# Petrol-electric crop-spraying drone, 20 L

**Who needs it**
- Spraying contractors who treat small, steep or wet fields that a tractor can't enter.
- They run and mend their own aircraft, often at the field's edge. Damaged rotors, arms and legs must be replaceable with hand tools.

**What it is**
- A six-rotor drone that carries its own petrol generator.

**Work**
- Carries 20 L (20 kg) of spray liquid.
- Generator output of 6 kW on a 58 V supply, which suits the contractors' chargers.
- Sprays up to 3 L a minute, at pressures up to 4.8 bar.
- Covers a swath of at least 3 m from 2 m above the crop.
- Flies for at least 30 minutes without spray liquid on 3 L of fuel.
- If the engine stops at full load, it can still hover for at least 1 minute.

**Size and mass**
- Takes off from a 3 m square pad.
- Travels on a pickup bed within 1,600 x 850 mm, and stands no higher than 885 mm.
- One person makes it ready for travel or flight without tools.
- Empty mass with any battery: 37.5 kg, since two people lift it onto the bed.

**Environment**
- Sun, rain, dust, spray mist and fertiliser, and a rinse after each day.
- Rough ground: allow for landings at 3 g with a full load.
- The spray tank comes out without tools for rinsing.

**Making it**
- 300 aircraft a year.
- The maker builds farm drones and does its own metalwork.
- Moulds must be simple enough for this volume, and assembly is by hand.

**Design reasoning**

## What 20 L asks of the rotors
I estimate 42.6 kg empty. With 20 kg of liquid and 2.2 kg of fuel, take-off is at 64.8 kg, or 636 N.

Six 864 mm propellers sweep 3.5 m². Ideal hover power is 636^1.5 / √(2 × 1.225 × 3.5) = 5.5 kW. At about two thirds overall efficiency that is 8.2 kW, more than the generator's 6 kW. A bigger generator adds mass to every flight, so a 14-cell, 10 Ah battery (about 520 Wh) covers the gap until some 12 L are sprayed. At 2 L a minute this takes about 130 Wh. The same battery lands the aircraft if the engine stops.

Each rotor needs about 4 N m at 3,000 rpm, or 1.26 kW. The direct-drive motors are rated at 4 N m continuous and 9 N m peak. That leaves no margin in a full-load hover, so the windings' temperature must be measured there, and a larger motor chosen if they run too hot. With all six at full throttle, peak thrust is about 20 kgf (196 N) each, which sizes the rails. A single rotor that rights the aircraft can use its full 9 N m. That gives about 106 N × 9 / 4 = 240 N, and sizes the arms.

## Six discs on a 3 m pad
The side rotors stand at x = ±890, y = ±487 and the centre ones at y = ±852. The tips span 2,644 x 2,568 mm, and the closest discs are 98 mm apart. Neighbours turn opposite ways, so speeding three rotors and slowing three turns the aircraft.

A regular hexagon with the same gap would be 2,788 mm long. Its centre arms would be 110 mm longer, and the nose arm, hanging from the same root, would hit the ground. As drawn, a hanging nose arm ends about 80 mm above it.

## Arms that pass each other
The side arms measure 707 mm from hinge to rotor, and the front hinges stand about 595 mm up, so they can't fold down. They swing 112° along the body instead. Their hinges are only 458 mm apart, so arms at one level would collide. The rear arms therefore lie 76.5 mm higher, which leaves 36.5 mm between the tubes. The rear pair folds first and the front pair under it. Four snap clips hold them.

The arms are 40 x 2 carbon tubes. A single rotor at its full torque bends a side tube by 240 N × 0.607 m = 146 N m where its hinge plug ends. Over 2,160 mm³ that is 68 MPa.

## A lock that surrounds the hinge
At a side hinge the moment is 240 N × 0.707 m = 170 N m. A latch opposite the upright pin would sit at the pin's own height and have no lever against lift. A sleeve round the whole joint does. It screws onto the fixed root with an M52 x 2 thread, and its 45° seat pulls the moving half against the root's face. Six turns free it, and it slides back along the arm.

Its thinnest wall, under the grip flutes, is 2.1 mm: 170 N m / 4,800 mm³ = 35 MPa. Roots and sockets are turned and milled from 7075, and sleeves from 6061. The leads run through the joint's 24 mm bore, whose edges are rounded, in a braided sleeve.

## Plates and rails carry, plastic covers
A carbon shell would be light, but it means hand lay-up 300 times a year, and a contractor can't unbolt a cracked corner. I use aluminium plates and two extruded rails, with moulded nylon housings between them.

Two clamps, 48 mm apart, hold each root. A side arm loads them with 240 N × 0.775 m / 0.048 m = 3.9 kN each way, shared by two M5 bolts a clamp. Metal sleeves in the nylon floors carry the bolts' preload, since nylon would creep.

Three rotors at peak thrust bend the rails by 588 N × 0.61 m = 358 N m, with the weights that relieve them ignored. That is 29 MPa in each rail at a bolt hole.

## Where the heavy things go
The 20 kg that changes in flight belongs in the middle. The spray tank drops between the rails with its load about 30 mm ahead of the centre. If the empty aircraft balances at its centre, a full tank shifts that point by 20 × 30 / 64.8 = 9 mm. The generator is about 236 mm tall from silencer to drum. The tank is some 600 mm tall with its handle and outlet, so a generator stacked under it would leave only about 50 mm of ground clearance within the height limit. It hangs under the nose instead, on four rubber mounts. The fuel tank, battery, spray pumps and rectifier balance it at the tail.

Legs and skids are 22 x 2 tubes of 7075, which yields at some 460 MPa. A 3 g landing puts 477 N on each leg, or 954 N if it comes down on one skid. With the load at the feet's outer ends, that skid sees 954 N × 226 mm = 216 N m. An 18 x 2 tube would bear 595 MPa and yield. The 22 x 2 tube sees 216 N m / 561 mm³ = 385 MPa at its bolt holes, which lie near the neutral axis.

The legs take a share of this moment. All of it on one leg is 216 N m / 577 mm³ = 374 MPa at the skid, where a wall of 1.5 mm would see 466 MPa. The skid keeps its two legs from spreading, so at most 0.6 of the moment, 130 N m, is left at the brace. The 62 mm offset between skid and brace adds 59 N m square to it. Together that is 143 N m, or 143 N m / 413 mm³ = 346 MPa at the bolt hole.

The skid tees are weaker. If one passes the whole moment to its leg, its nylon collar sees 216 N m / 1,288 mm³ = 168 MPa, and damp PA6-GF30 bears some 110 MPa. They need thicker walls or metal.

## Cooling from the rotors' wake
Two radiators sit on the rear arms, under the discs. Fans on the body would cool the engine on the ground too, but they add mass and draw power. The price is that the engine must stop for refilling, and then recharge the battery for up to 6 minutes with the rotors turning slowly. Blades turning beside whoever filled the tank can cut, so the pilot may start them only once everyone has stepped clear, as before any take-off. A bright metal shield separates the silencer from the fuel hoses and the spray tank.

## Three metres of spray without a boom
A 3 m boom would need folds of its own. Four nozzles do the job: two under the tail cage, and one on each rear side arm, 1.6 m apart in all. Each has one tip pointing down and one tilted 50° outward. Eight size 01 tips pass 0.39 L a minute each at 3 bar, so 3 L a minute needs about 2.8 bar. Two bought pumps are rated at 4.8 bar and 4 L a minute each.

## Wires, hoses and liquid
The 58 V distribution board lies in the closed head, under a gasketed lid. Rubber seals grip each cable that leaves through the head's back wall. Harnesses run along the rails in sheet ducts, with the fuel hoses outside the right rail. Coolant and spray hoses have loops that pay out as the rear arms fold.

## What 300 a year allows
- **Housings and covers:** injection-moulded. The nylon housings come from plain two-part tools, and their arm holes are cut afterwards in a jig.
- **Tanks:** rotationally moulded polyethylene, with turned necks welded on.
- **Plates and cage:** laser-cut, and folded where needed.
- **Shoulder caps and brace tees:** printed in nylon. No square slide could draw the tees' slanted branch.
- **Bought:** generator, motors, blades, carbon tubes, battery, pumps, radiators and avionics.

## Building and mending it
The generator goes under its plate first. Head housing, rails, tail plate with cage, and tail housing follow, then clamps, roots and decks. Landing gear, arms and drives come next, then electronics, covers and tanks, and the blades last.

A drive comes off with three pinch screws and four set screws, but its leads must be unplugged under the canopy, the avionics tray and the lid. Replacing a whole rear arm means taking off its radiator and spray hose too. The battery comes out through the empty tank bay.

## Check against the brief
- **20 L:** not shown yet. The estimate is about 20.5 L, and the moulded wall's thickness and shrinkage can use up that half litre. The first tank must be filled and measured, and its mould enlarged if it falls short.
- **6 kW at 58 V:** the generator is rated for it, but whether the two radiators shed its heat on a hot day isn't shown. That has to be worked out and measured, also with the rotors turning slowly, and the radiators enlarged if need be.
- **3 L a minute, 4.8 bar:** the flow is met by the ratings of pumps and tips. At 4.8 bar the tips pass almost 4 L a minute, and whether the pumps hold that pressure then is to be tested.
- **3 m swath:** about 3.5 m expected, to be tested, and so is the evenness of the dose across adjoining lanes.
- **30 minutes without spray:** to be tested. A litre lasts about 10 minutes at 6 kW, and hover without liquid needs about 4.7 kW, which gives some 38 minutes.
- **Engine stop:** to be tested. The aircraft turns for home at 55 % charge: 0.55 × 520 Wh / 8.2 kW = 2 minutes.
- **3 m pad:** met, 2,644 mm at most.
- **Travel size:** about 1,420 x 730 mm by estimate, inside the limit. Height is met at 865 mm.
- **One person, no tools:** missed until the sleeves have catches. The six hand-turned sleeves and four snap clips need no tools.
- **Empty mass 37.5 kg:** missed. The estimate is 42.6 kg, of which the generator is 8.7 and the battery 3.6. Those 5.1 kg too many, and what catches and stronger tees add, must come off, first from these two. If they can't, may two people lift it with battery and spray tank taken out? With some 1.9 kg for the tank and its cap, that leaves 42.6 - 3.6 - 1.9 = 37.1 kg before catches and stronger tees, so it must be weighed with them.
- **3 g landing:** missed on one skid, where the skid tees can break, otherwise to be tested. Legs and skids stay below their yield even on one skid, with the load at the feet's outer ends. With the load shared by four legs, a skid tee sees up to 84 MPa. How much of the moment the tees pass on must be measured, and the skid tees sized for it. The printed brace tees are still open too.
- **Weather and rinsing:** to be tested. The motors' windings are open to the air, so their maker must confirm a coating and bearing seals that withstand fertiliser, or another motor must be chosen.
- **Tank out without tools:** met. It snaps under two rubber buffers, and its hose pushes in.
- **Repair with hand tools:** met for rotors, drives and legs. An arm is replaced together with its bonded socket, after its hinge pin is driven out.
- **300 a year, simple moulds:** met, though the skid tees' tool needs slides.

Whether a hand-tight sleeve keeps the hinge faces shut in gusts is also to be tested. One that unscrews lets an arm fold in flight, so each needs a catch, released by hand, that stops it from turning back. Still to be worked out is how it lets the sleeve make its six turns and slide back, and stays clear of the folded arms.

The model below has neither the catches nor stronger tees yet. I hold its release for both, and until the weight is settled.

design.py (build123d, millimetres) builds the pieces and their assembly, and ends with product, the parts list, where each made piece names the folder of its shop programs. Its other words: bodies: what moves as one, the first standing still; joins: how the copies of a body hold; joints: a tree, each at 0 in the pose drawn; stops: copies that meet at the end of a range; couples: gears, screws, belts and cables; cables: drawn only; order: each copy with the way it comes from, and how far; show: about six seconds of the product at work; carries: the load of its use; yearly: how many are made in a year; spec: the ratings, loads, sizes and flows of such a product; drives: what moves each axis; tools: tool points with their payload; balances: it walks, flies, swims or balances. Part 1 of 5:

FILE: design.py
"""Hybrid crop-spraying hexacopter, 20 L: six folding arms, a drop-in tank and a 6 kW generator under the nose (at -y)."""
import math
from functools import cache

from build123d import *


# ---- Rotor layout
SIDE_ROTOR = (890, 487)
CENTRE_ROTOR = 852
SWEEP = 20  # of the side arms, from square; all six motors stand upright
SIDE_REACH, CENTRE_REACH = 733, 479  # from the fold's thread to the rotor
TUBE_D, TUBE_WALL = 40, 2
ROTOR_ANGLES = (115, 177, 66, 104, 8, 76)

# ---- Frame
PLATE, DECK, FLOOR, WALL, DRAFT = 4, 3, 3.5, 2.5, 1.5
RAIL_X, RAIL_W, RAIL_HALF, RAIL_WALL, RAIL_FLANGE = 156, 20, 170, 1.6, 4
RAIL_LOW, RAIL_HIGH = 564, 640
RAIL_LAND = (6, 8)  # thickness and width of the lands for the clips' screws
CLAMP_W, CLAMP_T, CLAMP_BOLT, CLAMP_SLIT = 62, 10, 26, 2
HEAD_CLAMP, TAIL_CLAMP = (27.5, 45), (28, 28)  # below and above the arm's axis
SIDE_STATIONS, CENTRE_STATIONS = (-18, -66), (-62, -110)  # of the two clamps along a root
FRONT_Z = RAIL_LOW + FLOOR + HEAD_CLAMP[0]
NOSE_Z = RAIL_LOW + FLOOR + HEAD_CLAMP[1]
REAR_Z = RAIL_HIGH + FLOOR + TAIL_CLAMP[0]
HEAD_DECK_TOP = RAIL_HIGH + DECK
TAIL_DECK_LOW = REAR_Z + TAIL_CLAMP[1]
TAIL_RIM = TAIL_DECK_LOW + DECK
UNDER = RAIL_LOW - PLATE
HEAD_BACK, HEAD_HALF, TAIL_FRONT = -98, 145, 74
EAR_HALF, EAR_FACE, EAR_DEPTH, ARM_HOLE, ARM_HOLE_L = 38, -2, 100, 50, 70
ROOT_SEAL_T, SIDE_SEAL, CENTRE_SEAL = 1.2, (-12.5, 10), (-39, 30)  # rubber sleeves that shut the arms' holes: start along the root and length
ROOT_SEAL_GRIP = 0.6  # a side: their bore is 2.5 % under the root's neck
NOSE_TIP, NOSE_CORNER, CHEEK_START = (0, -376, 720), (115, -337, 703), (168, -205, HEAD_DECK_TOP)
NOSE_LEAN, CHEEK_LEAN, CHEEK_END = 13, 6, -262
TAIL_PLAN = [(RAIL_X + RAIL_W / 2, TAIL_FRONT), (RAIL_X + RAIL_W / 2, 205), (108, 328), (0, 362)]
HARNESS_X, HARNESS_W, HARNESS_Z = 122, 33, 574.5  # notches in the head's back wall
HEAVY_LANES, LIGHT_LANES = (118.5, 580.5, 7.5, 9), (118, 598, 6, 6)  # x and z of the first cable in a notch, and the pitches
# The cables' diameters in the heavy and the light lanes of each side, row by row from below
HARNESS = {-1: ([(6, 6, 6), (7, 0, 7)], [(3, 3, 3, 3), (0, 0, 0, 3), (4.5, 4.5, 3)]), 1: ([(7, 3, 7), (0, 2)], [(3, 3, 3, 4), (4.5, 4.5, 3, 3), (4.5, 4.5, 3, 3)])}
FLANGE_LAP, FLANGE_T, SEAL_PROUD, CABLE_GRIP = 4, 2.5, 0.6, 0.3  # of the seals in the notches
TIE_AT, TIE_LOOP = (126.5, -108), (24, 42)  # round each harness
HEAD_WAY, HEAD_WAY_D, TAIL_WAYS, TAIL_WAY_D = (-98, -198), 29, (112, 170), 37  # cable holes in the floors
ENGINE_LEAD_PITCH, ENGINE_LEAD_Y = 4, -7.5  # of the three thin cables in the head's grommet
GUARD_T = 1.5  # of the rubber that lines holes
WEB_T, WEB_EDGE, WEB_THREAD, WEB_POST, WEB_CHORD = 10, 8, 18, 12, 9
BACKING, BACKING_TIE, BACKING_WINDOW = (31, 33), [(105, 234), (150, 205), (150, 245), (33, 318)], (66, 260, 46, 24)  # under the tail's floor
LIMITER_D = 9  # metal sleeves that carry the bolts' preload through the nylon floors
VENT_AT, VENT_PITCH, VENT_HOLE = (50, 622), 8, 4  # three by three, each side of the nose arm
NOSE_SCREW_AT = (33, 602)  # (x, z); the screws blank the holes for a camera's bracket
DUCT_X, DUCT_T, DUCT_KNEE, DUCT_SLOPE, DUCT_ROOF = 113.5, 1, 611, 38, 40  # between tank and rail
DUCT_Y, DUCT_L, DUCT_FLOOR, DUCT_SCREW = -12, 166, 80, 28
RIB, RIB_H = 2.4, 5
TAIL_BOLT_Y = 88
COVER_WALL, WELL_D = 2.5, 8
CANOPY_RIDGE, CANOPY_SHOULDER = (0, -195, 780), (98, -182, 759)
CANOPY_STANDOFF, CANOPY_GAP, CANOPY_BLEND = 60, 2, 6
SEAL_W, SEAL_T, SEAL_GAP, SEAL_HALF = 4, 3, 2, 163  # sponge strip under the canopy's back wall
CANOPY_SCREWS = [(RAIL_X, -141, HEAD_DECK_TOP), (143, -226, HEAD_DECK_TOP), (66, -322, HEAD_DECK_TOP + CANOPY_STANDOFF)]
SHOULDER_T, SHOULDER_SCREWS, SHOULDER_BOSS, SHOULDER_WEB = 7, ((-29, 9), (-32, -19)), (17, 8, 1.5), 3
COVER_BRIM, COVER_HIGH = 12, 34
COVER_CROWN = [(160, TAIL_FRONT - 60), (160, 205), (100, 320), (0, 350)]
COVER_OPENING = [(111, TAIL_FRONT - 60), (111, 218), (62, 272), (0, 272)]
COVER_EAR_SCREWS, COVER_BACK_SCREW = ((-34, 22), (-34, -22)), (60, 322)
BOARD_AT, BOARD_SIZE, BOARD_HOLES, BOARD_T = (0, -182, 578), (160, 104), (120, 88), 3
TRAY_AT, TRAY_SIZE, TRAY_POSTS, TRAY_STANDOFF, TRAY_T = (0, -256), (214, 104), (204, 64), 12, 2
DECK_WINDOW, TRAY_SLOT = (0, -176, 166, 124), (0, 36, 144, 18)  # the board lifts out through the window
LID_SIZE, LID_T, LID_GASKET, LID_SQUEEZE, LID_SLOT, LID_COLLAR = (190, 148), 1.5, 1.5, 0.25, (156, 14), 5  # shuts the window
LID_SCREWS = [(0, -244), (0, -108), *((x, y) for x in (-89, 89) for y in (-244, -160, -108))]
LID_LOW = HEAD_DECK_TOP + LID_GASKET - LID_SQUEEZE
LID_TOP, SLOT_Y = LID_LOW + LID_T, TRAY_AT[1] + TRAY_SLOT[1]
HEADING_AT, HEADING_WAY, HEADING_WAY_D = (56, 292), (84, 284), 10  # the second satellite antenna and its cable's hole in the tail's deck
# The board's outlets: centre and pitch of the two pins, minus toward -x
ARM_PLUGS = [(x, y, 11) for x, y in ((-68, -22), (0, -42), (68, -22), (68, 2), (68, 26), (-68, 2))]
BATTERY_PADS, RECTIFIER_PADS = (34, 24, 18), (-34, 24, 18)
PUMP_PLUGS, MODULE_PLUG = [(-68, 26, 5), (40, 44, 5)], (-28, -43, 5)
COOLANT_PLUG, ENGINE_PLUG, HUB_PLUG = [(x, y, 2.5) for x, y in ((8, 44), (-42, -43), (28, -43))]
ANTENNA_Y, ANTENNA_Z, ANTENNA_D, ANTENNA_OUT, ANTENNA_H = -294, 670, 6.5, 32, 114

# ---- Fold: x runs out along the arm from the root's thread, the pin lies along z, and the arm folds toward +y
SPIGOT_D, NECK_D, ROOT_BORE, KNUCKLE_D, KNUCKLE_BORE = 44, 48, 40, 49.4, 24
THREAD_D, THREAD_PITCH, THREAD_END = 52, 2, 12.5  # on the root, under the sleeve
SEAT_X, COLLAR_D, COLLAR_PLAY = 48, 41.8, 0.4  # the 45 degree seat behind the socket's knuckle, and its collar
RING, RING_X, RING_GROOVE = (38, 2.5), 60, 3.15  # O-ring 38 x 2.5 in the collar
BUTT, PIN_Y, PIN_D, PIN_L, NOSE, NOSE_CHAMFER, EAR_CHAMFER = 26, 17, 5, 28, 5.5, 5, 2.5  # under the sleeve
LUG_W, LUG_PLAY, RELIEF, RELIEF_Y, RELIEF_R, BUSH_D = 16, 0.2, 13, 5, 3.2, 7
ROOT_WEB, MOUTH_D, MOUTH_FROM = 7, 29, 62  # the socket's mouth is rounded from this angle beside its lug
MOUTH_R, BELL_R, STEP_R, END_R = 2, 4, 2.5, 1  # radii under the leads: at the butt faces, the lug's tip, the bores' steps and the far ends
SOCKET_END, PLUG_END, PLUG_BORE, PLUG_WEB, PLUG_PLAY = 70, 126, 30, 43, 0.15
SLEEVE_START, SLEEVE_STEP, SLEEVE_END, SLEEVE_D, SLEEVE_TAIL_D = 2, 57, 72, 58, 51
SLEEVE_NUT, SLEEVE_RELIEF, SLEEVE_BORE = 14, 5, THREAD_D - 1.08 * THREAD_PITCH
FLUTES, FLUTE_D, FLUTE_DEEP = 12, 12, 0.9
SLEEVE_TRAVEL = 42
STOP_SCREW_X = SLEEVE_END + SLEEVE_TRAVEL + 2.4
BRAID_D, BRAID, BUNDLED = 12, (-26, PLUG_END + 50), 0.41  # the braided sleeve that gathers the leads through a fold, and its ends
SLACK_R, SLACK_PITCH, SLACK_TURNS = 14.5, 110, 2  # the leads' loose twist in a tube, which pays out as the arm folds
SIDE_FOLD, CENTRE_FOLD, BLADE_FOLD, BLADE_SPLAY = 112, 90, 88, 9
BUMPER, BUMPER_PAD, BUMPER_MEETS = (26, 30, 16), 14, 86  # catches a centre arm by its sleeve, from this angle on
STOP_SPACER, STOP_HALF, STOP_WINDOW = (10, 12), 33, (34, 40)  # of the plate that carries the tail's bumper
CLIP_T, CLIP_WALL, CLIP_MOUTH, CLIP_STEM, CLIP_FOOT, CLIP_HORN = 16, 7, 33, 6.5, (6, 28, 36), 10
FRONT_CLIP_Y, REAR_CLIP_Y, CLIP_Z, CLIP_SCREW = -136, 132, 624, 12

# ---- Drive: x runs out along the arm from the rotor's axis, z up from the tube's axis
BARREL_D, BARREL_ENDS, BARREL_BORE, BARREL_LEAD = 48, (-52, 46), 40.1, 0.6
TUBE_END, LAMP_BORE = 34, 37  # the tube stops on the step between the two bores
KEY_X, KEY_L, LENS_SCREW_X = (-9, 9), 6, 41.5  # set screws that enter the tube's wall and clock the drive; the lens's screws
PAD_W, PAD_LOW, PAD_TOP = 54, 17, 24
KEEL_W, KEEL_LOW, KEEL_STEP, KEEL_ENDS, KEEL_SLIT = 14, -40, -24.5, (-40, 36), 2
PINCH_X, PINCH_Z = (-28, -2, 24), -32
MOTOR_SCREWS, SCALLOP_D = (52, 45), 8
LEAD_WINDOW = (30, 16, 18)  # centre, length, width
CASE_ENDS, CASE_FLOOR, CASE_TOP, CASE_WALL, CASE_R = (-92, 44), 1.5, 46, 2, 6.7
HOOD_END, HOOD_TOP, HOOD_CHAMFER = -58, 55, 3
PHASE_HOLE = (-38, 12)
BELL_D, RING_D, BELL_H, STATOR_D, STATOR_H = 104, 102, 32, 96, 16
PIVOT_X, PIVOT_D, ROOT_R, ROOT_T, WASHER_T = 30, 8, 14, 9, 1
HUB_BASE, HUB_BLOCK, HUB_SCREWS, HUB_PILOT, HUB_SEAT, HUB_WELL = 12, (31.6, 42), (15, 30), 12, 6, 8
PIVOT_SHOULDER, PLATE_THREAD, PILOT_DEEP = 18, 12, 5
DISC_SPRING, DISC_FITTED = (16, 8.2, 0.4, 0.9), 0.6  # DIN 2093 C 16: outside, bore, thickness, free height
HUB_TOP = HUB_BASE + ROOT_T + 2 * WASHER_T + DISC_FITTED
STRAP_W, STRAP_T, STRAP_WINDOW = 22, 4, (15, 13, 9)
PIVOT_SINK = PIVOT_SHOULDER - (HUB_TOP + STRAP_T - HUB_BASE)  # the screw's shoulder seats so deep in the hub
# from the pivot: station, leading edge, chord, twist, thickness, rise; 34 x 11 inch
BLADE_ROWS = [(14, 13, 26, 0, 8, 0), (42, 18, 36, 8, 8, 0), (72, 27, 64, 17, 8, 0), (108, 31, 82, 18, 7.5, 0), (165, 31, 80, 15, 6.5, 1),
              (225, 28, 70, 11.5, 5.4, 2), (285, 25, 60, 9, 4.5, 3), (345, 22, 50, 7, 3.6, 4.5), (375, 20.5, 45, 6.5, 3.2, 5.3), (402, 19, 40, 6, 2.8, 6)]
LENS_D, LENS_H, LENS_SPIGOT, LENS_WALL, LENS_RIBS, LENS_EYE = 46, 13, 9, 2.2, 8, (13, 7, 0.8)
RADIATOR_X, RADIATOR, RADIATOR_Z, SKIRT, SKIRT_GAP = -328, (275, 124, 31), 30, 20, (-38, 10)
SADDLE_SPAN, SADDLE_SCREW_Y = 225, 52.5  # the outer holes of two 120 mm fans, 105 square
SADDLE_T, SADDLE_W, SADDLE_WING, SADDLE_LUG, SADDLE_SLIT = 8, 116, 10, (26, -28.5, -24.5), 8

# ---- Landing gear
SKID_X, SKID_HALF, SKID_D, BRACE_D, LEG_Y, LEG_D, LEG_LEAN = 292, 358, 22, 18, 132, 22, 16.5
GEAR_WALL, SKID_WALL = 1.5, 2  # of the braces; of the skids and legs
FOOT_D, FOOT_L, BRACE_Z = 58, 200, 240
SKID_Z, FOOT_WALL = FOOT_D / 2, (FOOT_D - SKID_D + 1) / 2
TEE_WALL, TEE_RUN, TEE_BRANCH, TEE_EAR, TEE_EAR_T, TEE_SLIT = 3, 44, 44, 35, 4.8, 1.6
RUN_PLAY, BRANCH_PLAY = 0.4, 0.3  # the run slides along its tube, and the branch is drawn shut
TEE_SEAT, BRACE_PIN = LEG_D / 2 + TEE_WALL + 0.5, 27  # of the cross bolts; the brace's, from the leg
LEG_TOP_X = SKID_X - (UNDER - SKID_Z) * math.tan(math.radians(LEG_LEAN))
LEG_SPAN = (UNDER - SKID_Z) / math.cos(math.radians(LEG_LEAN))
BRACE_UP = (BRACE_Z - SKID_Z) / math.cos(math.radians(LEG_LEAN))
BRACE_X = SKID_X - (BRACE_Z - SKID_Z) * math.tan(math.radians(LEG_LEAN))
BRACE_L = 2 * round(BRACE_X - 15)
LEG_START, LEG_SEAT, LEG_BOLT = 12, 14, 36  # from the skid; below the plate
SOCKET_FLANGE, SOCKET_FLANGE_T, SOCKET_POST, SOCKET_L, SOCKET_BORE = (60, 58), 8, 28, 54, LEG_D + 0.15
SOCKET_BOLT_X, SOCKET_BOLT_Y = (114, RAIL_X), 22

# ---- Tanks
TANK_WALL, FUEL_WALL, TANK_ROUND, BLEND = 3.2, 3, 7, 3
TANK_SEAT, TANK_TOP, TANK_HALF, TANK_BOTTOM = RAIL_HIGH + 10, 811, 170, 320
TANK_FRONT = [(TANK_HALF, -112), (103, -172), (0, -188)]
TANK_BACK = [(TANK_HALF, 44), (104, 66), (0, 70)]
TANK_BODY = (111, -91.5, 64)  # half width, front and back below the rails
BUFFER_D, BUFFER_H, FRONT_BUFFER, REAR_BUFFER = 15, 8, (60, 622), (100, 682)  # (x, z) on the bay's end walls
BEAD_AT, BEAD_R, BEAD_HALF = (-83.5, 607), 10, 80  # (y, z) of the tank's bead, which snaps under the front buffers
FILLER_AT, FILLER_TILT, FILLER_D, FILLER_H, FILLER_MOUTH = (0, -126, 808), 15, 88, 36, 70
OUTLET_AT, OUTLET_D, OUTLET_H, OUTLET_MOUTH = (0, -14, 304), 44, 18, 28
NECK_H, NECK_PITCH, NECK_SPIGOT, NECK_WALL = 20, 3, 3, 2  # the threaded rings under the caps
HANDLE, HANDLE_W, HANDLE_WINDOW = (-64, 62, 861), 30, (-36, 30, 837)
CAP_D, CAP_H, CAP_WALL, CAP_THREAD, CAP_KNOB, VENT_D = 118, 26, 3, 18, 11, 6
CAP_RING, CAP_RIB, CAP_LUG, CAP_LUG_X = 96, (2, 5), (4, 9, 10), 8  # the ring that its ribs run into; the two lugs on its front
GASKET_T, GASKET_SQUEEZE, GASKET_SEAT, CAP_CORE = 3, 0.9, 2, 84.7
FUEL_FRONT, FUEL_BACK, FUEL_HALF, FUEL_TOP = 78, 272, 118, 808
FUEL_SUMP = (82, 90, 240, RAIL_HIGH + 12)  # half width, front, back, bottom
FUEL_PORTS, FUEL_PORT_D, FUEL_WAY_D, FUEL_TAIL = [(-58, 219), (58, 219)], 10, 22, 24  # feed and return, down through the tail's floor
PROBE_AT, PROBE_D, PROBE_L, PROBE_HEAD = (0, 160), 6, 120, 12  # the fuel sensor stands in the middle of the sump, over the drip tray
PROBE_GRIP, PROBE_BARB, BUSH_FLANGE, BUSH_NOSE = 0.4, 0.5, 3, 4  # its bush's bore is that much under the probe
FUEL_FEET, FUEL_FOOT_D, FUEL_LIFT = [(-52, 121), (52, 121), (0, 219)], 24, 1.5  # screwed to the tail's floor, they keep the tank off the deck
FUEL_NECK_AT, FUEL_NECK_TILT, FUEL_NECK_D, FUEL_NECK_H, FUEL_MOUTH = (0, 158, FUEL_TOP), -6, 46, 40, 28
PAD_SIZE, PAD_Y = (18, 110), -24

# ---- Generator and equipment cage
CRANK_Y, CYLINDER_Z = -238, 444
POST_AT, POST_D, POST_L, POST_THREAD = (76, 91), 12, 100, 14
MOUNT_AT, MOUNT_D, MOUNT_H, SHELF_T, EAR_T, CONTROLLER_LUG = (104, 84), 25, 20, 5, 8, 4
SHELF_TOP = UNDER - POST_L
FILTER_AT, FILTER_TILT, FILTER_D, FILTER_L = (30, -332, 471), 10, 72, 57
SILENCER = ((-100, 100), (-16, 108), (306, 386))
PIPE_AT, PIPE_D, PIPE_WALL, PIPE_R, PIPE_L, PIPE_LEAN = (84, 330), 34, 2, 18, 12, 40  # (y, z) of the tailpipes, which turn down and forward of the legs
SHIELD_T, SHIELD_GAP, SHIELD_HALF, SHIELD_FRONT, SHIELD_LOW, SHIELD_SCREWS = 1, 8, 104, 50, 302, (60, 78, 330)  # over and behind the silencer
SHIELD_LIP, SHIELD_NOTCH = 8, 4  # its lips lead a fuel leak to the back and past the silencer
FUEL_SPIGOTS, FUEL_SPIGOT_Z, FUEL_SPIGOT_END = (28, 16), 456, 66  # feed and return; their hose joints lie over the shield
PHASE_X, PHASE_Z, PHASE_PITCH = -52, 474, 7  # the generator's terminals, on the crankcase under the carrier
FUEL_LINE_Z, FUEL_LINE_PITCH, FUEL_LINE_OFF = 500, 8, 11  # where the fuel hoses pass the right rear post
CAGE_HALF, CAGE_LOW, CAGE_T, CAGE_R, CAGE_FLANGE = 100, 370, 2, 2, 24
FLOOR_LIP, LIP_SCREWS = 21, ((94, 160, 268), 383)
CAGE_Y, CAGE_FLANGE_Y, CAGE_SHOULDER, CAGE_SCREWS = (76, 286), (168, 250), 518, (113, (180, 238))
END_Y, END_T, END_SPAN, END_FLANGE, END_HEAD, END_BOLT = 254, 1.5, (392, 505), 18, 92, (85, 243)  # the cage's end wall
END_BORDER, END_BAR = 14, 12  # round and between its windows
BATTERY, BATTERY_Y, BATTERY_PAD_T, BAND_W = (168, 93, 135), 128, 6, 25
BATTERY_SOCKET, BATTERY_PLUG = (102, 470), (40, 20, 36)  # (y, z), ahead of the leg
CHEEK_PAD, CHEEK_PAD_Z = (15, 80, 15), (401.5, 505.5)  # sponge between the pack and the cage's walls
PUMP_AT, PUMP_SCREWS, PUMP_PORT, PORT_DROP = (48, 214), (44, 44), 11, 16
PORT_D, PORT_PITCH, PORT_STEM = 12, 1.5, 8  # ports M12 x 1.5, ISO 6149
NOZZLE_SPREAD, NOZZLE_Y, NOZZLE_H, SPRAY_HOSE_D = 26, 274, 24, 8
NOZZLE_X, RISER_X = PUMP_AT[0] - NOZZLE_SPREAD, PUMP_AT[0] + NOZZLE_SPREAD  # each pump feeds a nozzle under the cage and one on a rear arm
ARM_NOZZLE, TUBE_TIES, SPRAY_TIE_AT = (-70, 40), (-525, -158), (96, 306)  # along and aft of a rear arm's drive; under the tail's floor
# The four nozzles stand 1.6 m apart in all, and lay a swath of 3.5 m from 2 m above the crop with no help from the rotors' wake
JET_TILTS, JET_SWIVEL, TIP_X, TIP_DROP, TIP_L = (0, 50), 30, 11, 11, 18  # outward from plumb; aft of square, in plan
P_LINER, P_TAB = 0.7, 1.6  # of a P-clip: from its bore to its two tabs, and their thickness
WALL_UNIT, WALL_SCREWS = (212, 448), (64, 96)
SINK_BASE, FINS, FIN, FIN_PITCH = 18, 19, (1, 16), 4  # the rectifier's heat sink
FAN_SIZE, FAN_H, FAN_SCREWS, FAN_HUB = 80, 20, (71.5, 71.5), 34
RADAR_X, RADAR_SCREWS, STRAP_SHEET = 100, [(0, -22, 0), (0, 22, 0)], 1.5  # under the rear brace
STRAP_WIDTH, LINER_T, LINER_FITTED = 20, 1.5, 1.2  # the strap squeezes a rubber liner onto the brace
METER_Y, METER_SCREWS = 136, [(-20.5, 0, 0), (20.5, 0, 0)]
FUEL_PUMP_Y, FUEL_PUMP_SCREW = 163, 25
DRIP_Y, DRIP_SIZE, DRIP_WALL, DRIP_RIM, DRIP_PAD = 205, (152, 130), 1.5, 7, (30, 10, 3)  # the tray under the fuel pump and the tank's bushes
DRAIN_Y, DRAIN_D, DRAIN_L = 261, 6, 14
FUEL_HOSE_D, FUEL_TIE_AT, RAIL_CLIP_Y, RAIL_CLIP_REACH = 6, (107, 225), (-66, 60), 18.5  # the fuel hoses run outside the right rail, apart from the harness
CHARGING_PLUG, PLUG_HANGS = (-195, 256, 481), (-0.6, 0.25, -0.76)
HOSE_TIE_AT, HOSE_TIE_OFF = (-20, 652), 11  # along the right rear root and height; the hose's centre from the ear
RAIL_TIE_AT = (-20, 583)  # (y, z) of the coolant hose's tie on the left rail

CLEAR = {3: 3.4, 4: 4.5, 5: 5.5, 6: 6.6}
PITCH = {3: 0.5, 4: 0.7, 5: 0.8, 6: 1}
LOW, HIGH = (Align.CENTER, Align.CENTER, Align.MIN), (Align.CENTER, Align.CENTER, Align.MAX)
UP, DOWN, SIDES = (0, 0, 1), (0, 0, -1), (-1, 1)


# ---------------------------------------------------------------- helpers
def sin(a):
    return math.sin(math.radians(a))


def cos(a):
    return math.cos(math.radians(a))


def tan(a):
    return math.tan(math.radians(a))


def facing(at, way):
    """A place whose z axis points along way."""
    return Plane(origin=at, z_dir=way).location


def both(points):
    """The points and their images across the centre plane."""
    return [(s * p[0], *p[1:]) for p in points for s in SIDES]


def whole(half):
    """A closed outline from its right half."""
    return [*half, *((-x, y) for x, y in reversed(half) if x)]


def grid(size, at=(0, 0)):
    return [(at[0] + i * size[0] / 2, at[1] + j * size[1] / 2) for i in SIDES for j in SIDES]


def outline(points, plane=Plane.XY, r=0):
    """A polygon as a sketch, its corners rounded to r."""
    turn = sum(a[0] * b[1] - a[1] * b[0] for a, b in zip(points, [*points[1:], points[0]]))
    with BuildSketch(plane) as shape:
        Polygon(*(points if turn > 0 else points[::-1]), align=None)
        if r:
            fillet(shape.vertices(), r)
    return shape.sketch


def eased(points, radii, plane=Plane.XY):
    """A polygon as a sketch; radii lists the corners that are rounded, as (corner, radius)."""
    with BuildSketch(plane) as shape:
        add(outline(points))
        for corner, r in radii:
            fillet([v for v in shape.vertices() if math.dist((v.X, v.Y), corner) < 0.01], r)
    return shape.sketch


def rods(points, way, d, length, mode=Mode.ADD):
    """Round bosses that start at the points and run along way."""
    with Locations(*(facing(p, way) for p in points)):
        Cylinder(d / 2, length, align=LOW, mode=mode)


def holes(points, way, d, depth):
    rods(points, way, d, depth, Mode.SUBTRACT)


def block(xs, ys, zs, mode=Mode.ADD):
    with Locations((sum(xs) / 2, sum(ys) / 2, sum(zs) / 2)):
        Box(abs(xs[1] - xs[0]), abs(ys[1] - ys[0]), abs(zs[1] - zs[0]), mode=mode)


def at_z(points, z):
    return [(p[0], p[1], z) for p in points]


def facet(a, b, c, inside):
    """The plane through three corners, as (point, normal away from inside)."""
    normal = (Vector(b) - Vector(a)).cross(Vector(c) - Vector(a)).normalized()
    return Vector(a), normal * math.copysign(1, normal.dot(Vector(a) - Vector(inside)))


def wall(a, b, lean, inside):
    """The plane through a and b that leans outward by lean as it rises."""
    along = Vector(b) - Vector(a)
    out = Vector(along.Y, -along.X, 0).normalized()
    out *= math.copysign(1, out.dot(Vector(a) - Vector(inside)))
    return facet(a, b, Vector(a) + out * tan(lean) + Vector(UP), inside)


def level(z, way):
    return Vector(0, 0, z), Vector(way)


def faceted(facets, inset=0):
    """The solid behind the facets and their images across the centre plane."""
    with BuildPart() as solid:
        block((-400, 400), (-600, 600), (200, 1000))
        for point, normal in facets:
            for s in SIDES if abs(normal.X) > 1e-6 else (1,):
                n = Vector(s * normal.X, normal.Y, normal.Z)
                split(bisect_by=Plane(origin=Vector(s * point.X, point.Y, point.Z) - n * inset, z_dir=n), keep=Keep.BOTTOM)
    return solid.part


def rounded_body(facets):
    """A faceted solid with rounded edges, grown by the radius of a tank's blends."""
    with BuildPart() as solid:
        add(faceted(facets, TANK_ROUND))
        offset(amount=TANK_ROUND + BLEND, kind=Kind.ARC)
    return solid.part


def tank_skin(envelope, inset=0):
    """The envelope drawn in, which blends its hollow edges: a tank's outside or, with its wall as inset, its inside."""
    return offset(envelope, -BLEND - inset, kind=Kind.ARC, mode=Mode.PRIVATE)


# ---------------------------------------------------------------- the six arms
class Arm:
    """Where an arm lies: root (level), fold (rolled so that it folds toward +y) and drive (level, under the rotor)."""

    def __init__(self, name, rotor, heading, roll, spin):
        self.name, self.spin, self.side, self.front = name, spin, rotor[0] != 0, rotor[1] < 0
        self.reach = SIDE_REACH if self.side else CENTRE_REACH
        self.stations = SIDE_STATIONS if self.side else CENTRE_STATIONS
        self.heading, self.out = heading, (cos(heading), sin(heading), 0)
        self.drive = Pos(*rotor) * Rot(0, 0, heading)
        self.root = self.drive * Pos(-self.reach, 0, 0)
        self.fold = self.root * Rot(roll, 0, 0)
        self.bolts = [point(self.root, x, s * CLAMP_BOLT, 0)[:2] for x in self.stations for s in SIDES]
        self.bolts.append(point(self.root, sum(self.stations) / 2, 0, 0)[:2])  # keys the root in shear; its lock nut is only run up


def point(place, x, y, z):
    return tuple((place * Pos(x, y, z)).position)


def way(place, x, y, z):
    return tuple((place * Pos(x, y, z)).position - place.position)


ARMS = [Arm("front left", (-SIDE_ROTOR[0], -SIDE_ROTOR[1], FRONT_Z), 180 + SWEEP, 180, -1),
        Arm("nose", (0, -CENTRE_ROTOR, NOSE_Z), 270, -90, 1),
        Arm("front right", (SIDE_ROTOR[0], -SIDE_ROTOR[1], FRONT_Z), -SWEEP, 0, -1),
        Arm("rear right", (*SIDE_ROTOR, REAR_Z), SWEEP, 180, 1),
        Arm("tail", (0, CENTRE_ROTOR, REAR_Z), 90, -90, -1),
        Arm("rear left", (-SIDE_ROTOR[0], SIDE_ROTOR[1], REAR_Z), 180 - SWEEP, 0, 1)]
FRONT_RIGHT, REAR_RIGHT = ARMS[2], ARMS[3]
HEAD_BOLTS = [p for arm in ARMS[:3] for p in arm.bolts]
TAIL_BOLTS = [p for arm in ARMS[3:] for p in arm.bolts]
RAIL_BOLT_Y = (LEG_Y - SOCKET_BOLT_Y, LEG_Y + SOCKET_BOLT_Y)
HEAD_RAIL_BOLTS = both([(RAIL_X, -y) for y in RAIL_BOLT_Y])
TAIL_RAIL_BOLTS = both([(RAIL_X, y) for y in (*RAIL_BOLT_Y, TAIL_BOLT_Y)])
HEAD_LIMITERS, TAIL_LIMITERS = [p for arm in ARMS[:3] for p in arm.bolts[:4]], [p for arm in ARMS[3:] for p in arm.bolts[:4]] + TAIL_RAIL_BOLTS
HEAD_SOCKET_SCREWS = both([(SOCKET_BOLT_X[0], -y) for y in RAIL_BOLT_Y])
TAIL_SOCKET_SCREWS = both([(SOCKET_BOLT_X[0], y) for y in RAIL_BOLT_Y])
POSTS = grid((2 * POST_AT[0], 2 * POST_AT[1]), (0, CRANK_Y))
MOUNTS = grid((2 * MOUNT_AT[0], 2 * MOUNT_AT[1]), (0, CRANK_Y))
CAGE_BOLTS = both([(CAGE_SCREWS[0], y) for y in CAGE_SCREWS[1]])
END_BOLTS, STOP_BOLTS, FUEL_PUMP_SCREWS = both([END_BOLT]), ARMS[4].bolts[:4], both([(FUEL_PUMP_SCREW, FUEL_PUMP_Y)])
SHOULDER_HOLES = [point(FRONT_RIGHT.root, x, y, 0)[:2] for x, y in SHOULDER_SCREWS]
COVER_SCREWS = both([*(point(REAR_RIGHT.root, x, y, 0)[:2] for x, y in COVER_EAR_SCREWS), COVER_BACK_SCREW])
FILLER = Pos(*FILLER_AT) * Rot(FILLER_TILT, 0, 0)
FUEL_NECK = Pos(*FUEL_NECK_AT) * Rot(FUEL_NECK_TILT, 0, 0)


def ear_plan(arm, inset=0):
    """The ear of a housing round a side arm's root."""
    return [point(arm.root, x, s * (EAR_HALF - inset), 0)[:2] for x, s in ((-EAR_DEPTH, -1), (EAR_FACE - inset, -1), (EAR_FACE - inset, 1), (-EAR_DEPTH, 1))]


def ears(arm, top, bottom, inset=0, lean=DRAFT):
    """Both ears, from their rim at top to bottom, with draft."""
    with BuildPart() as pair:
        extrude(outline(ear_plan(arm, inset), Plane.XY.offset(top)), amount=bottom - top, taper=lean)
        mirror(about=Plane.YZ)
    return pair.part


# ---------------------------------------------------------------- housings and covers
IN_HEAD, IN_TAIL = (0, -230, 640), (0, 200, 660)
NOSE_WALL = wall(NOSE_TIP, NOSE_CORNER, NOSE_LEAN, IN_HEAD)
CHEEK = wall(CHEEK_START, NOSE_CORNER, CHEEK_LEAN, IN_HEAD)
HEAD_RIM = facet(CHEEK_START, NOSE_TIP, (-CHEEK_START[0], *CHEEK_START[1:]), (0, -300, 0))
HEAD_WALLS = [NOSE_WALL, CHEEK, wall((HEAD_HALF, HEAD_BACK, RAIL_HIGH), (HEAD_HALF, -200, RAIL_HIGH), DRAFT, IN_HEAD),
              wall((HEAD_HALF, HEAD_BACK, RAIL_HIGH), (-HEAD_HALF, HEAD_BACK, RAIL_HIGH), DRAFT, IN_HEAD)]
TAIL_WALLS = [wall((*a, TAIL_RIM), (*b, TAIL_RIM), DRAFT, IN_TAIL) for a, b in zip([(0, TAIL_FRONT), *TAIL_PLAN], TAIL_PLAN)]


def on_facet(facet_, y, z):
    """The point of a facet at that y and z."""
    p, n = facet_
    return p.X - (n.Y * (y - p.Y) + n.Z * (z - p.Z)) / n.X, y, z


def on_end_wall(facet_, x, z):
    """A place on a wall that faces fore or aft, or on its image; its z axis points out of the wall."""
    p, n = facet_
    y, s = p.Y - (n.X * (abs(x) - p.X) + n.Z * (z - p.Z)) / n.Y, math.copysign(1, x)
    out = Vector(s * n.X, n.Y, n.Z)
    return Plane((x, y, z), x_dir=Vector(UP).cross(out), z_dir=out).location


ANTENNA_HOLE = on_facet(CHEEK, ANTENNA_Y, ANTENNA_Z)
VENTS = [on_end_wall(NOSE_WALL, *at) for at in both([VENT_AT])]
NOSE_SCREWS = [on_end_wall(NOSE_WALL, *at) for at in both([NOSE_SCREW_AT])]
BUFFERS = [on_end_wall(end, *at) for end, spot in ((HEAD_WALLS[-1], FRONT_BUFFER), (TAIL_WALLS[0], REAR_BUFFER)) for at in both([spot])]
HEAD_DRILLED = [*((vent * Pos(i * VENT_PITCH, j * VENT_PITCH, 0), VENT_HOLE) for vent in VENTS for i in (-1, 0, 1) for j in (-1, 0, 1)),
                *((place, CLEAR[4]) for place in BUFFERS[:2] + NOSE_SCREWS)]
TAIL_DRILLED = [(buffer, CLEAR[4]) for buffer in BUFFERS[2:]]


def floor_ribs(z, xs, ys, x_span, y_span):
    """A grid of drafted ribs on a floor."""
    with BuildPart() as ribs:
        with BuildSketch(Plane.XY.offset(z)):
            with Locations(*((x, sum(y_span) / 2) for x in xs)):
                Rectangle(RIB, y_span[1] - y_span[0])
        extrude(amount=RIB_H, taper=DRAFT)
        with BuildSketch(Plane.XY.offset(z)):
            with Locations(*((0, y) for y in ys)):
                Rectangle(2 * x_span, RIB)
        extrude(amount=RIB_H, taper=DRAFT)
    return ribs.part


@cache
def head_above():
    """All that lies above the head's rim: level under the deck, rising along the nose."""
    p, n = HEAD_RIM
    rim = [(y, p.Z - n.Y * (y - p.Y) / n.Z) for y in (CHEEK_END - 1, -480)]
    with BuildPart() as above:
        extrude(outline([(0, RAIL_HIGH), (CHEEK_END, RAIL_HIGH), *rim, (-480, 800), (0, 800)], Plane.YZ), amount=300, both=True)
    return above.part


@cache
def head_room():
    """The head's inside, less its ribs and bosses."""
    top = RAIL_LOW + FLOOR
    with BuildPart() as room:
        add(faceted([*HEAD_WALLS, level(top - WALL, DOWN), level(780, UP)], WALL))
        add(ears(FRONT_RIGHT, RAIL_HIGH, top, WALL))
        add(floor_ribs(top, (-76, -26, 26, 76), (-126, -170, -206, -242), 80, (-248, -120)), mode=Mode.SUBTRACT)
        with BuildSketch(Plane.XY.offset(top)):  # bosses for the distribution board
            with Locations(*grid(BOARD_HOLES, BOARD_AT)):
                Circle(3.8)
        extrude(amount=BOARD_AT[2] - top, taper=DRAFT, mode=Mode.SUBTRACT)
        with Locations(*at_z(grid(BOARD_HOLES, BOARD_AT), top - 1)):
            Cone(1.1, 1.25, BOARD_AT[2] - top + 1, align=LOW)
        with Locations(*at_z(HEAD_BOLTS, RAIL_LOW)):
            Cone(CLEAR[5] / 2, CLEAR[5] / 2 + 0.1, FLOOR, align=LOW)
        rods(at_z(HEAD_LIMITERS, RAIL_LOW), UP, LIMITER_D, FLOOR)
        with Locations(*at_z([*HEAD_SOCKET_SCREWS, *(p for p in POSTS if p[1] > CRANK_Y)], RAIL_LOW)):  # round the screw heads on the plate
            Cone(5.6, 5.8, FLOOR + RIB_H, align=LOW)
        with Locations((*HEAD_WAY, RAIL_LOW)):
            Cone(HEAD_WAY_D / 2, HEAD_WAY_D / 2 + 0.1, FLOOR, align=LOW)
        for s in SIDES:
            x, flare = s * HARNESS_X, (RAIL_HIGH - HARNESS_Z) * tan(DRAFT)
            notch = [(x - HARNESS_W / 2, HARNESS_Z), (x + HARNESS_W / 2, HARNESS_Z), (x + HARNESS_W / 2 + flare, RAIL_HIGH), (x - HARNESS_W / 2 - flare, RAIL_HIGH)]
            with BuildPart(mode=Mode.PRIVATE) as way_out:
                extrude(outline(notch, Plane.XZ.offset(-HEAD_BACK - 2)), amount=12)
                add(faceted(HEAD_WALLS), mode=Mode.INTERSECT)
            add(way_out.part)
    return room.part


def arm_holes(arms):
    """Where each arm's hole begins, inside the wall."""
    return [(point(arm.root, arm.stations[0] + CLAMP_T / 2, 0, 0), arm.out) for arm in arms]


def make_head_housing(drilled=True):
    with BuildPart() as housing:
        add(faceted([*HEAD_WALLS, level(RAIL_LOW, DOWN), level(760, UP)]))
        add(ears(FRONT_RIGHT, RAIL_HIGH, RAIL_LOW))
        add(head_above(), mode=Mode.SUBTRACT)
        add(head_room(), mode=Mode.SUBTRACT)
        for start, out in arm_holes(ARMS[:3]) if drilled else ():
            holes([start], out, ARM_HOLE, ARM_HOLE_L)
        for antenna in ANTENNAS if drilled else ():  # SMA bulkhead sockets
            holes([antenna.position], way(antenna, -1, 0, 0), ANTENNA_D, WALL + 1)
        for place, d in HEAD_DRILLED if drilled else ():
            holes([place.position], way(place, *DOWN), d, WALL + 1)
    return housing.part


@cache
def tail_room():
    top = RAIL_HIGH + FLOOR
    with BuildPart() as room:
        add(faceted([*TAIL_WALLS, level(top - WALL, DOWN), level(TAIL_RIM + WALL, UP)], WALL))
        add(ears(REAR_RIGHT, TAIL_RIM, top, WALL))
        add(floor_ribs(top, (-78, -26, 26, 78), (100, 142, 198, 240), 84, (90, 248)), mode=Mode.SUBTRACT)
        with Locations(*at_z(TAIL_BOLTS + FUEL_FEET, RAIL_HIGH)):
            Cone(CLEAR[5] / 2, CLEAR[5] / 2 + 0.1, FLOOR, align=LOW)
        rods(at_z(TAIL_LIMITERS, RAIL_HIGH), UP, LIMITER_D, FLOOR)
        with Locations(*at_z(both([TAIL_WAYS]), RAIL_HIGH)):
            Cone(TAIL_WAY_D / 2, TAIL_WAY_D / 2 + 0.1, FLOOR, align=LOW)
        with Locations(*at_z([*FUEL_PORTS, PROBE_AT], RAIL_HIGH)):
            Cone(FUEL_WAY_D / 2, FUEL_WAY_D / 2 + 0.1, FLOOR, align=LOW)
    return room.part


def make_tail_housing(drilled=True):
    with BuildPart() as housing:
        add(faceted([*TAIL_WALLS, level(RAIL_HIGH, DOWN), level(TAIL_RIM, UP)]))
        add(ears(REAR_RIGHT, TAIL_RIM, RAIL_HIGH))
        add(tail_room(), mode=Mode.SUBTRACT)
        for start, out in arm_holes(ARMS[3:]) if drilled else ():
            holes([start], out, ARM_HOLE, ARM_HOLE_L)
        for place, d in TAIL_DRILLED if drilled else ():
            holes([place.position], way(place, *DOWN), d, WALL + 1)
    return housing.part


def wells(seats, grow=0):
    """Screw wells that sink from a cover's face to the seats; grow gives their outside."""
    with BuildPart() as cones:
        for x, y, z in seats:
            with Locations((x, y, z + COVER_WALL - grow)):
                Cone(WELL_D / 2 + 0.7 * grow, WELL_D / 2 + 0.7 * grow + 100 * tan(1), 100, align=LOW)
    return cones.part


CANOPY_FACETS = [facet(NOSE_TIP, NOSE_CORNER, CANOPY_RIDGE, IN_HEAD), facet(CHEEK_START, NOSE_CORNER, CANOPY_SHOULDER, IN_HEAD),
                 wall(CHEEK_START, (CHEEK_START[0], 0, HEAD_DECK_TOP), -2, IN_HEAD)]


def round_tank(gap):
    """The tank's front, grown by gap and leaning for draft."""
    front = at_z(TANK_FRONT, HEAD_DECK_TOP)
    return faceted([wall(a, b, 1, (0, 0, 700)) for a, b in zip(front, front[1:])], -gap)


def seal_line(high, wide=0):
    """The right half of a line, (x, z), that runs so high over the deck and the lid."""
    step = LID_SIZE[0] / 2 + wide
    return [(SEAL_HALF, HEAD_DECK_TOP + high), (step, HEAD_DECK_TOP + high), (step, LID_TOP + high)]


@cache
def canopy_under():
    """All that lies under the canopy: below its rim and its back wall, and its inside less the wells."""
    p, n = HEAD_RIM
    with BuildPart() as under:
        add(faceted([*CANOPY_FACETS, level(600, DOWN), (Vector(0, -60, 0), Vector(0, 1, 0))], COVER_WALL))
        add(round_tank(CANOPY_GAP + COVER_WALL), mode=Mode.SUBTRACT)
        extrude(outline(whole([(SEAL_HALF, 560), *seal_line(SEAL_GAP, SEAL_GAP)]), Plane.XZ), amount=-CHEEK_START[1])
        extrude(outline([(0, 560), (0, p.Z), (p.Y, p.Z), (-600, p.Z - n.Y * (-600 - p.Y) / n.Z), (-600, 560)], Plane.YZ), amount=300, both=True)
        add(wells(both(CANOPY_SCREWS), COVER_WALL), mode=Mode.SUBTRACT)
    return under.part


def make_canopy():
    """Its back wall follows the tank's front and shuts the avionics bay."""
    with BuildPart() as canopy:
        add(faceted([*CANOPY_FACETS, level(600, DOWN), (Vector(0, -70, 0), Vector(0, 1, 0)), (Vector(0, -420, 0), Vector(0, -1, 0))], CANOPY_BLEND))
        offset(amount=CANOPY_BLEND, kind=Kind.ARC)
        block((-200, 200), (-90, 0), (500, 900), Mode.SUBTRACT)
        add(canopy_under(), mode=Mode.SUBTRACT)
        add(round_tank(CANOPY_GAP), mode=Mode.SUBTRACT)
        add(wells(both(CANOPY_SCREWS)), mode=Mode.SUBTRACT)
        holes(both(CANOPY_SCREWS), UP, CLEAR[3], COVER_WALL)
    return canopy.part


def make_canopy_seal():  # drawn at its free height
    middle = CANOPY_GAP + COVER_WALL / 2
    top, bottom = seal_line(SEAL_GAP, SEAL_GAP), seal_line(SEAL_GAP - SEAL_T)
    with BuildPart() as seal:
        extrude(outline([*whole(top), *whole(bottom)[::-1]], Plane.XZ), amount=-CHEEK_START[1])
        add(round_tank(middle + SEAL_W / 2), mode=Mode.INTERSECT)
        add(round_tank(middle - SEAL_W / 2), mode=Mode.SUBTRACT)
    return seal.part


def make_vent_membrane():  # lets air through and no liquid
    with BuildPart() as patch:
        with BuildSketch():
            RectangleRounded(3.5 * VENT_PITCH, 3.5 * VENT_PITCH, 3)
        extrude(amount=0.3)
    return patch.part


def tail_cover_body(inset):
    """A low brim over the housing and its ears, and a raised frame round the fuel tank."""
    def slopes(plan, lean):
        return [wall((*a, TAIL_RIM), (*b, TAIL_RIM), -lean, IN_TAIL) for a, b in zip(plan, plan[1:])]
    ends = [level(TAIL_RIM - inset, DOWN), (Vector(0, TAIL_FRONT - 8 * inset, TAIL_RIM), Vector(0, -cos(2), sin(2)))]
    with BuildPart() as body:
        add(faceted([*slopes(TAIL_PLAN, 8), *ends, level(TAIL_RIM + COVER_BRIM, UP)], inset))
        add(faceted([*slopes(COVER_CROWN, 42), *ends, level(TAIL_RIM + COVER_HIGH, UP)], inset))
        add(ears(REAR_RIGHT, TAIL_RIM, TAIL_RIM + COVER_BRIM - inset, inset, 8))
    return body.part


@cache
def tail_cover_room():
    with BuildPart() as room:
        add(tail_cover_body(COVER_WALL))
        add(wells(at_z(COVER_SCREWS, TAIL_RIM), COVER_WALL), mode=Mode.SUBTRACT)
    return room.part


def make_tail_cover():
    with BuildPart() as cover:
        add(tail_cover_body(0))
        add(tail_cover_room(), mode=Mode.SUBTRACT)
        extrude(outline(whole(COVER_OPENING[:-1]), Plane.XY.offset(TAIL_RIM + 20)), amount=30, taper=-2, mode=Mode.SUBTRACT)
        add(wells(at_z(COVER_SCREWS, TAIL_RIM)), mode=Mode.SUBTRACT)
        holes(at_z(COVER_SCREWS, TAIL_RIM), UP, CLEAR[3], COVER_WALL)
    return cover.part

def make_right_shoulder():
    """Covers the bolts on the deck's ear and closes the cheek under the canopy."""
    with BuildPart() as shoulder:
        extrude(outline(ear_plan(FRONT_RIGHT), Plane.XY.offset(HEAD_DECK_TOP)), amount=SHOULDER_T, taper=15)
        add(faceted([CHEEK], 1), mode=Mode.SUBTRACT)
        skirt = [wall(CHEEK_START, end, 0, IN_HEAD) for end in (NOSE_CORNER, (CHEEK_START[0], 0, HEAD_DECK_TOP))]
        add(faceted([*skirt, (HEAD_RIM[0], -HEAD_RIM[1])], -0.3), mode=Mode.SUBTRACT)
        with BuildPart() as web:
            block((100, 200), (CHEEK_END + 0.4, CHEEK_START[1] - 8), (HEAD_DECK_TOP, 700))
            add(faceted([CHEEK, (HEAD_RIM[0] - Vector(0, 0, 0.3), HEAD_RIM[1])]), mode=Mode.INTERSECT)
            add(faceted([CHEEK], SHOULDER_WEB), mode=Mode.SUBTRACT)
        a, b = (Vector(p) for p in SHOULDER_HOLES)
        with BuildSketch(Plane((a + b) / 2 + Vector(0, 0, HEAD_DECK_TOP + SHOULDER_T), x_dir=b - a, z_dir=UP)):  # the oval between its screws
            SlotOverall(*SHOULDER_BOSS[:2])
        extrude(amount=SHOULDER_BOSS[2], taper=15)
        holes(at_z(FRONT_RIGHT.bolts, HEAD_DECK_TOP), UP, 10, 5.4)
        holes(at_z(SHOULDER_HOLES, HEAD_DECK_TOP), UP, CLEAR[3], SHOULDER_T)
    return shoulder.part


def make_left_shoulder():
    with BuildPart() as shoulder:
        add(mirror(make_right_shoulder(), about=Plane.YZ, mode=Mode.PRIVATE))
    return shoulder.part


# ---------------------------------------------------------------- plates, rails and clamps
def plate(half, ear, thickness, bores, windows=()):
    """A flat plate from the right half of its outline, with the ears of an arm pair, round holes and rounded windows."""
    with BuildPart() as flat:
        with BuildSketch() as shape:
            add(outline(whole(half)))
            if ear:
                add(outline(ear))
                add(outline([(-x, y) for x, y in ear]))
            fillet(shape.vertices(), 3)
            for x, y, w, h in windows:
                with Locations((x, y)):
                    RectangleRounded(w, h, 8, mode=Mode.SUBTRACT)
            for d, points in bores:
                with Locations(*(p[:2] for p in points)):
                    Circle(d / 2, mode=Mode.SUBTRACT)
        extrude(amount=thickness)
    return flat.part


HEAD_DECK_TAPS = [*both(CANOPY_SCREWS), *both(SHOULDER_HOLES), *grid(TRAY_POSTS, TRAY_AT), *LID_SCREWS]


def make_head_deck():
    half = [(CHEEK_START[0], HEAD_BACK), CHEEK_START[:2], (146, CHEEK_END + 6), (136, CHEEK_END + 6), (102, -318), (0, -351)]
    return plate(half, ear_plan(FRONT_RIGHT), DECK, [(CLEAR[5], HEAD_BOLTS + HEAD_RAIL_BOLTS), (3, HEAD_DECK_TAPS)], [DECK_WINDOW])


def lid_plan():
    with BuildSketch() as shape:
        with Locations(DECK_WINDOW[:2]):
            RectangleRounded(*LID_SIZE, 6)
        with Locations(*LID_SCREWS):
            Circle(CLEAR[3] / 2, mode=Mode.SUBTRACT)
    return shape.sketch


def make_board_lid():
    """Shuts the deck's window over the distribution board; the signal leads rise through its slot, inside the canopy."""
    with BuildPart() as lid:
        with BuildSketch():
            add(lid_plan())
            with Locations((0, SLOT_Y)):
                SlotOverall(*LID_SLOT, mode=Mode.SUBTRACT)
        extrude(amount=LID_T)
    return lid.part


def make_lid_gasket():
    with BuildPart() as gasket:
        with BuildSketch():
            add(lid_plan())
            with Locations(DECK_WINDOW[:2]):
                RectangleRounded(*DECK_WINDOW[2:], 8, mode=Mode.SUBTRACT)
        extrude(amount=LID_GASKET)
    return gasket.part


def make_lid_grommet():
    """Lines the lid's slot; its collar stands on z = 0 and keeps out what lies on the lid."""
    with BuildPart() as ring:
        for grow, low, high in ((4, 0, LID_COLLAR), (0.3, -LID_T, LID_T), (1.4, -LID_T - 1, 1)):
            with BuildSketch(Plane.XY.offset(low)):
                SlotOverall(*(side + grow for side in LID_SLOT))
                SlotOverall(*(side - 2 * GUARD_T for side in LID_SLOT), mode=Mode.SUBTRACT)
            extrude(amount=high)
    return ring.part


def make_tail_deck():
    half = [(162, TAIL_FRONT + 4), (162, 203.5), (105, 324), (0, 357)]
    bay = (0, (FUEL_SUMP[1] + FUEL_SUMP[2]) / 2, 2 * FUEL_SUMP[0] + 2 * BLEND, FUEL_SUMP[2] - FUEL_SUMP[1] + 2 * BLEND)
    return plate(half, ear_plan(REAR_RIGHT, WALL + 1.2), DECK, [(CLEAR[5], TAIL_BOLTS + TAIL_RAIL_BOLTS), (3, COVER_SCREWS), (HEADING_WAY_D, [HEADING_WAY])], [bay])


def bumper_place(arm, low):
    """The tip of a centre arm's bumper, on a plate whose underside lies at low."""
    drop = arm.root.position.Z - low - PLATE / 2
    return arm.root * Pos(BUTT + (drop - PIN_Y) / tan(BUMPER_MEETS) - (SLEEVE_D / 2 - PIN_Y) / sin(BUMPER_MEETS), 0, -drop)


STOP_LOW = RAIL_HIGH - DECK - STOP_SPACER[1] - PLATE
BUMPERS = [bumper_place(ARMS[1], UNDER), bumper_place(ARMS[4], STOP_LOW)]
NOSE_TONGUE, TAIL_TONGUE = (point(bumper, -BUMPER_PAD, 0, 0)[1] for bumper in BUMPERS)


def make_engine_plate():
    """Its tongue carries the nose arm's bumper."""
    front, tongue = -340, BUMPER[1] / 2
    half = [(RAIL_X + RAIL_W / 2, HEAD_BACK - 2), (RAIL_X + RAIL_W / 2, -205), (92, front), (tongue, front), (tongue, NOSE_TONGUE)]
    bores = [(CLEAR[5], HEAD_BOLTS + HEAD_RAIL_BOLTS + HEAD_SOCKET_SCREWS), (CLEAR[6], POSTS)]
    return plate(half, ear_plan(FRONT_RIGHT, 2.5), PLATE, bores, [(0, -182, 110, 120), *both([(91, -221, 50, 98)])])


def make_stop_plate():
    """Hangs on spacers under the tail arm's clamps, and carries its bumper."""
    back, front, tongue = STOP_BOLTS[0][1], STOP_BOLTS[-1][1], BUMPER[1] / 2
    half = [(STOP_HALF, front - 7), (STOP_HALF, back + 7), (tongue, back + 22), (tongue, TAIL_TONGUE)]
    return plate(half, None, PLATE, [(CLEAR[5], STOP_BOLTS)], [(0, (front + back) / 2, *STOP_WINDOW)])


def make_stop_spacer():
    return pipe(STOP_SPACER[0], (STOP_SPACER[0] - CLEAR[5]) / 2, STOP_SPACER[1])


def make_fold_bumper():
    """Sits on a plate's edge, with its tip at x = 0. A centre arm that slips from the hand (7 J) squeezes it by 5 mm, with some 3 kN."""
    length, wide, high = BUMPER
    with BuildPart() as bumper:
        with BuildSketch(Plane.XZ):
            with Locations((-high / 2, 0)):
                Circle(high / 2)
                Rectangle(length - high / 2, high, align=(Align.MAX, Align.CENTER))
        extrude(amount=wide / 2, both=True)
        block((-length, -BUMPER_PAD), (-wide, wide), (-PLATE / 2, PLATE / 2), Mode.SUBTRACT)
    return bumper.part


def make_tail_plate():
    edge, side = RAIL_X + RAIL_W / 2, CAGE_HALF + CAGE_FLANGE
    half = [(edge, TAIL_FRONT + 2), (edge, RAIL_HALF), (side, RAIL_HALF + 10), (side, CAGE_FLANGE_Y[1])]
    bores = [(CLEAR[5], TAIL_RAIL_BOLTS + TAIL_SOCKET_SCREWS), (CLEAR[4], CAGE_BOLTS + END_BOLTS + FUEL_PUMP_SCREWS)]
    return plate(half, None, PLATE, bores, [(0, 124, 180, 56), (0, 204, 190, 60)])


def make_avionics_tray():
    w, d = TRAY_SIZE[0] / 2, TRAY_SIZE[1] / 2
    return plate([(w, d), (w, 12 - d), (w - 40, -d)], None, TRAY_T, [(CLEAR[3], grid(TRAY_POSTS))], [TRAY_SLOT])


RAIL_MID = (RAIL_LOW + RAIL_HIGH) / 2


def rail_section():
    """The rail's outline and its two chambers, about its middle."""
    w, h, (thick, wide) = RAIL_W / 2, (RAIL_HIGH - RAIL_LOW) / 2, RAIL_LAND
    inner, web = w - RAIL_WALL, RAIL_WALL / 2
    land = [(x, CLIP_Z - RAIL_MID + s * wide / 2) for x, s in ((inner, -1), (w - thick, -1), (w - thick, 1), (inner, 1))]
    return whole([(w, -h), (w, h)]), [whole([(inner, RAIL_FLANGE - h), (inner, -web)]), whole([(inner, web), *land, (inner, h - RAIL_FLANGE)])]


RAIL_HOLES_Y = [*(-y for y in RAIL_BOLT_Y), *RAIL_BOLT_Y, TAIL_BOLT_Y]
RAIL_TAPS = [(y + s * CLIP_SCREW, CLIP_Z - RAIL_MID) for y in (FRONT_CLIP_Y, REAR_CLIP_Y) for s in SIDES]
DUCT_TAPS = [(0, y, RAIL_LOW - RAIL_MID) for y in (DUCT_Y - DUCT_SCREW, DUCT_Y + DUCT_SCREW, *RAIL_CLIP_Y)]


def make_side_rail():
    """One rail serves both sides: it is tapped on both faces."""
    outer, chambers = rail_section()
    with BuildPart() as rail:
        extrude(outline(outer, Plane.XZ), amount=RAIL_HALF, both=True)
        for chamber in chambers:
            extrude(outline(chamber, Plane.XZ), amount=RAIL_HALF, both=True, mode=Mode.SUBTRACT)
        holes([(0, y, -50) for y in RAIL_HOLES_Y], UP, CLEAR[5], 100)
        holes([(-RAIL_W, y, z) for y, z in RAIL_TAPS], (1, 0, 0), 4, 2 * RAIL_W)
        holes(DUCT_TAPS, UP, 4, RAIL_FLANGE)
        holes([(0, CANOPY_SCREWS[0][1], RAIL_HIGH - RAIL_MID)], DOWN, CLEAR[5], RAIL_FLANGE)  # room for a canopy screw's tip
    return rail.part


DUCT_LOW, DUCT_OUT = RAIL_LOW - DUCT_T, RAIL_X + RAIL_W / 2


def make_harness_duct():
    """Its floor is screwed under a rail and carries the harness; its roof and wall guide the tank past it."""
    t, tip = DUCT_T, (DUCT_X + DUCT_ROOF * cos(DUCT_SLOPE), DUCT_KNEE + DUCT_ROOF * sin(DUCT_SLOPE))
    outer, inner = [(DUCT_X, DUCT_LOW), (DUCT_X, DUCT_KNEE)], [(DUCT_X + t, DUCT_KNEE - t * tan(45 - DUCT_SLOPE / 2)), (DUCT_X + t, RAIL_LOW)]
    with BuildPart() as duct:
        with BuildSketch(Plane.XZ) as shape:
            add(outline([(DUCT_OUT, DUCT_LOW), *outer, tip, (tip[0] + t * sin(DUCT_SLOPE), tip[1] - t * cos(DUCT_SLOPE)), *inner, (DUCT_OUT, RAIL_LOW)]))
            for corners, r in ((outer, 2 * t), (inner, t)):
                fillet([v for v in shape.vertices() if any(math.dist((v.X, v.Y), corner) < 0.01 for corner in corners)], r)
        extrude(amount=DUCT_L / 2, both=True)
        for s in SIDES:  # the leads dive at its ends
            block((DUCT_X, DUCT_OUT), (s * DUCT_FLOOR / 2, s * DUCT_L / 2), (DUCT_LOW, DUCT_LOW + 5 * t), Mode.SUBTRACT)
        holes([(RAIL_X, s * DUCT_SCREW, DUCT_LOW) for s in SIDES], UP, CLEAR[4], t)
    return duct.part


def clamp_windows(above):
    """Lightening holes above the bore of a tall clamp: x, height, diameter."""
    return [(s * 11, above - 12, 14) for s in SIDES] if above > 40 else []


def arm_clamp(below, above):
    """Stands between floor and deck; the bolt across its slit draws it shut on the root."""
    with BuildPart() as clamp:
        with BuildSketch():
            with Locations((0, (above - below) / 2)):
                RectangleRounded(CLAMP_W, below + above, 2)
            Circle(SPIGOT_D / 2, mode=Mode.SUBTRACT)
            with Locations((CLAMP_W / 2, 0)):
                Rectangle(CLAMP_W, CLAMP_SLIT, mode=Mode.SUBTRACT)
            for x, y, d in clamp_windows(above):
                with Locations((x, y)):
                    Circle(d / 2, mode=Mode.SUBTRACT)
        extrude(amount=CLAMP_T / 2, both=True)
        holes([(s * CLAMP_BOLT, -below, 0) for s in SIDES], (0, 1, 0), CLEAR[5], below + above)
    return clamp.part


def make_head_clamp():
    return arm_clamp(*HEAD_CLAMP)


def make_tail_clamp():
    return arm_clamp(*TAIL_CLAMP)
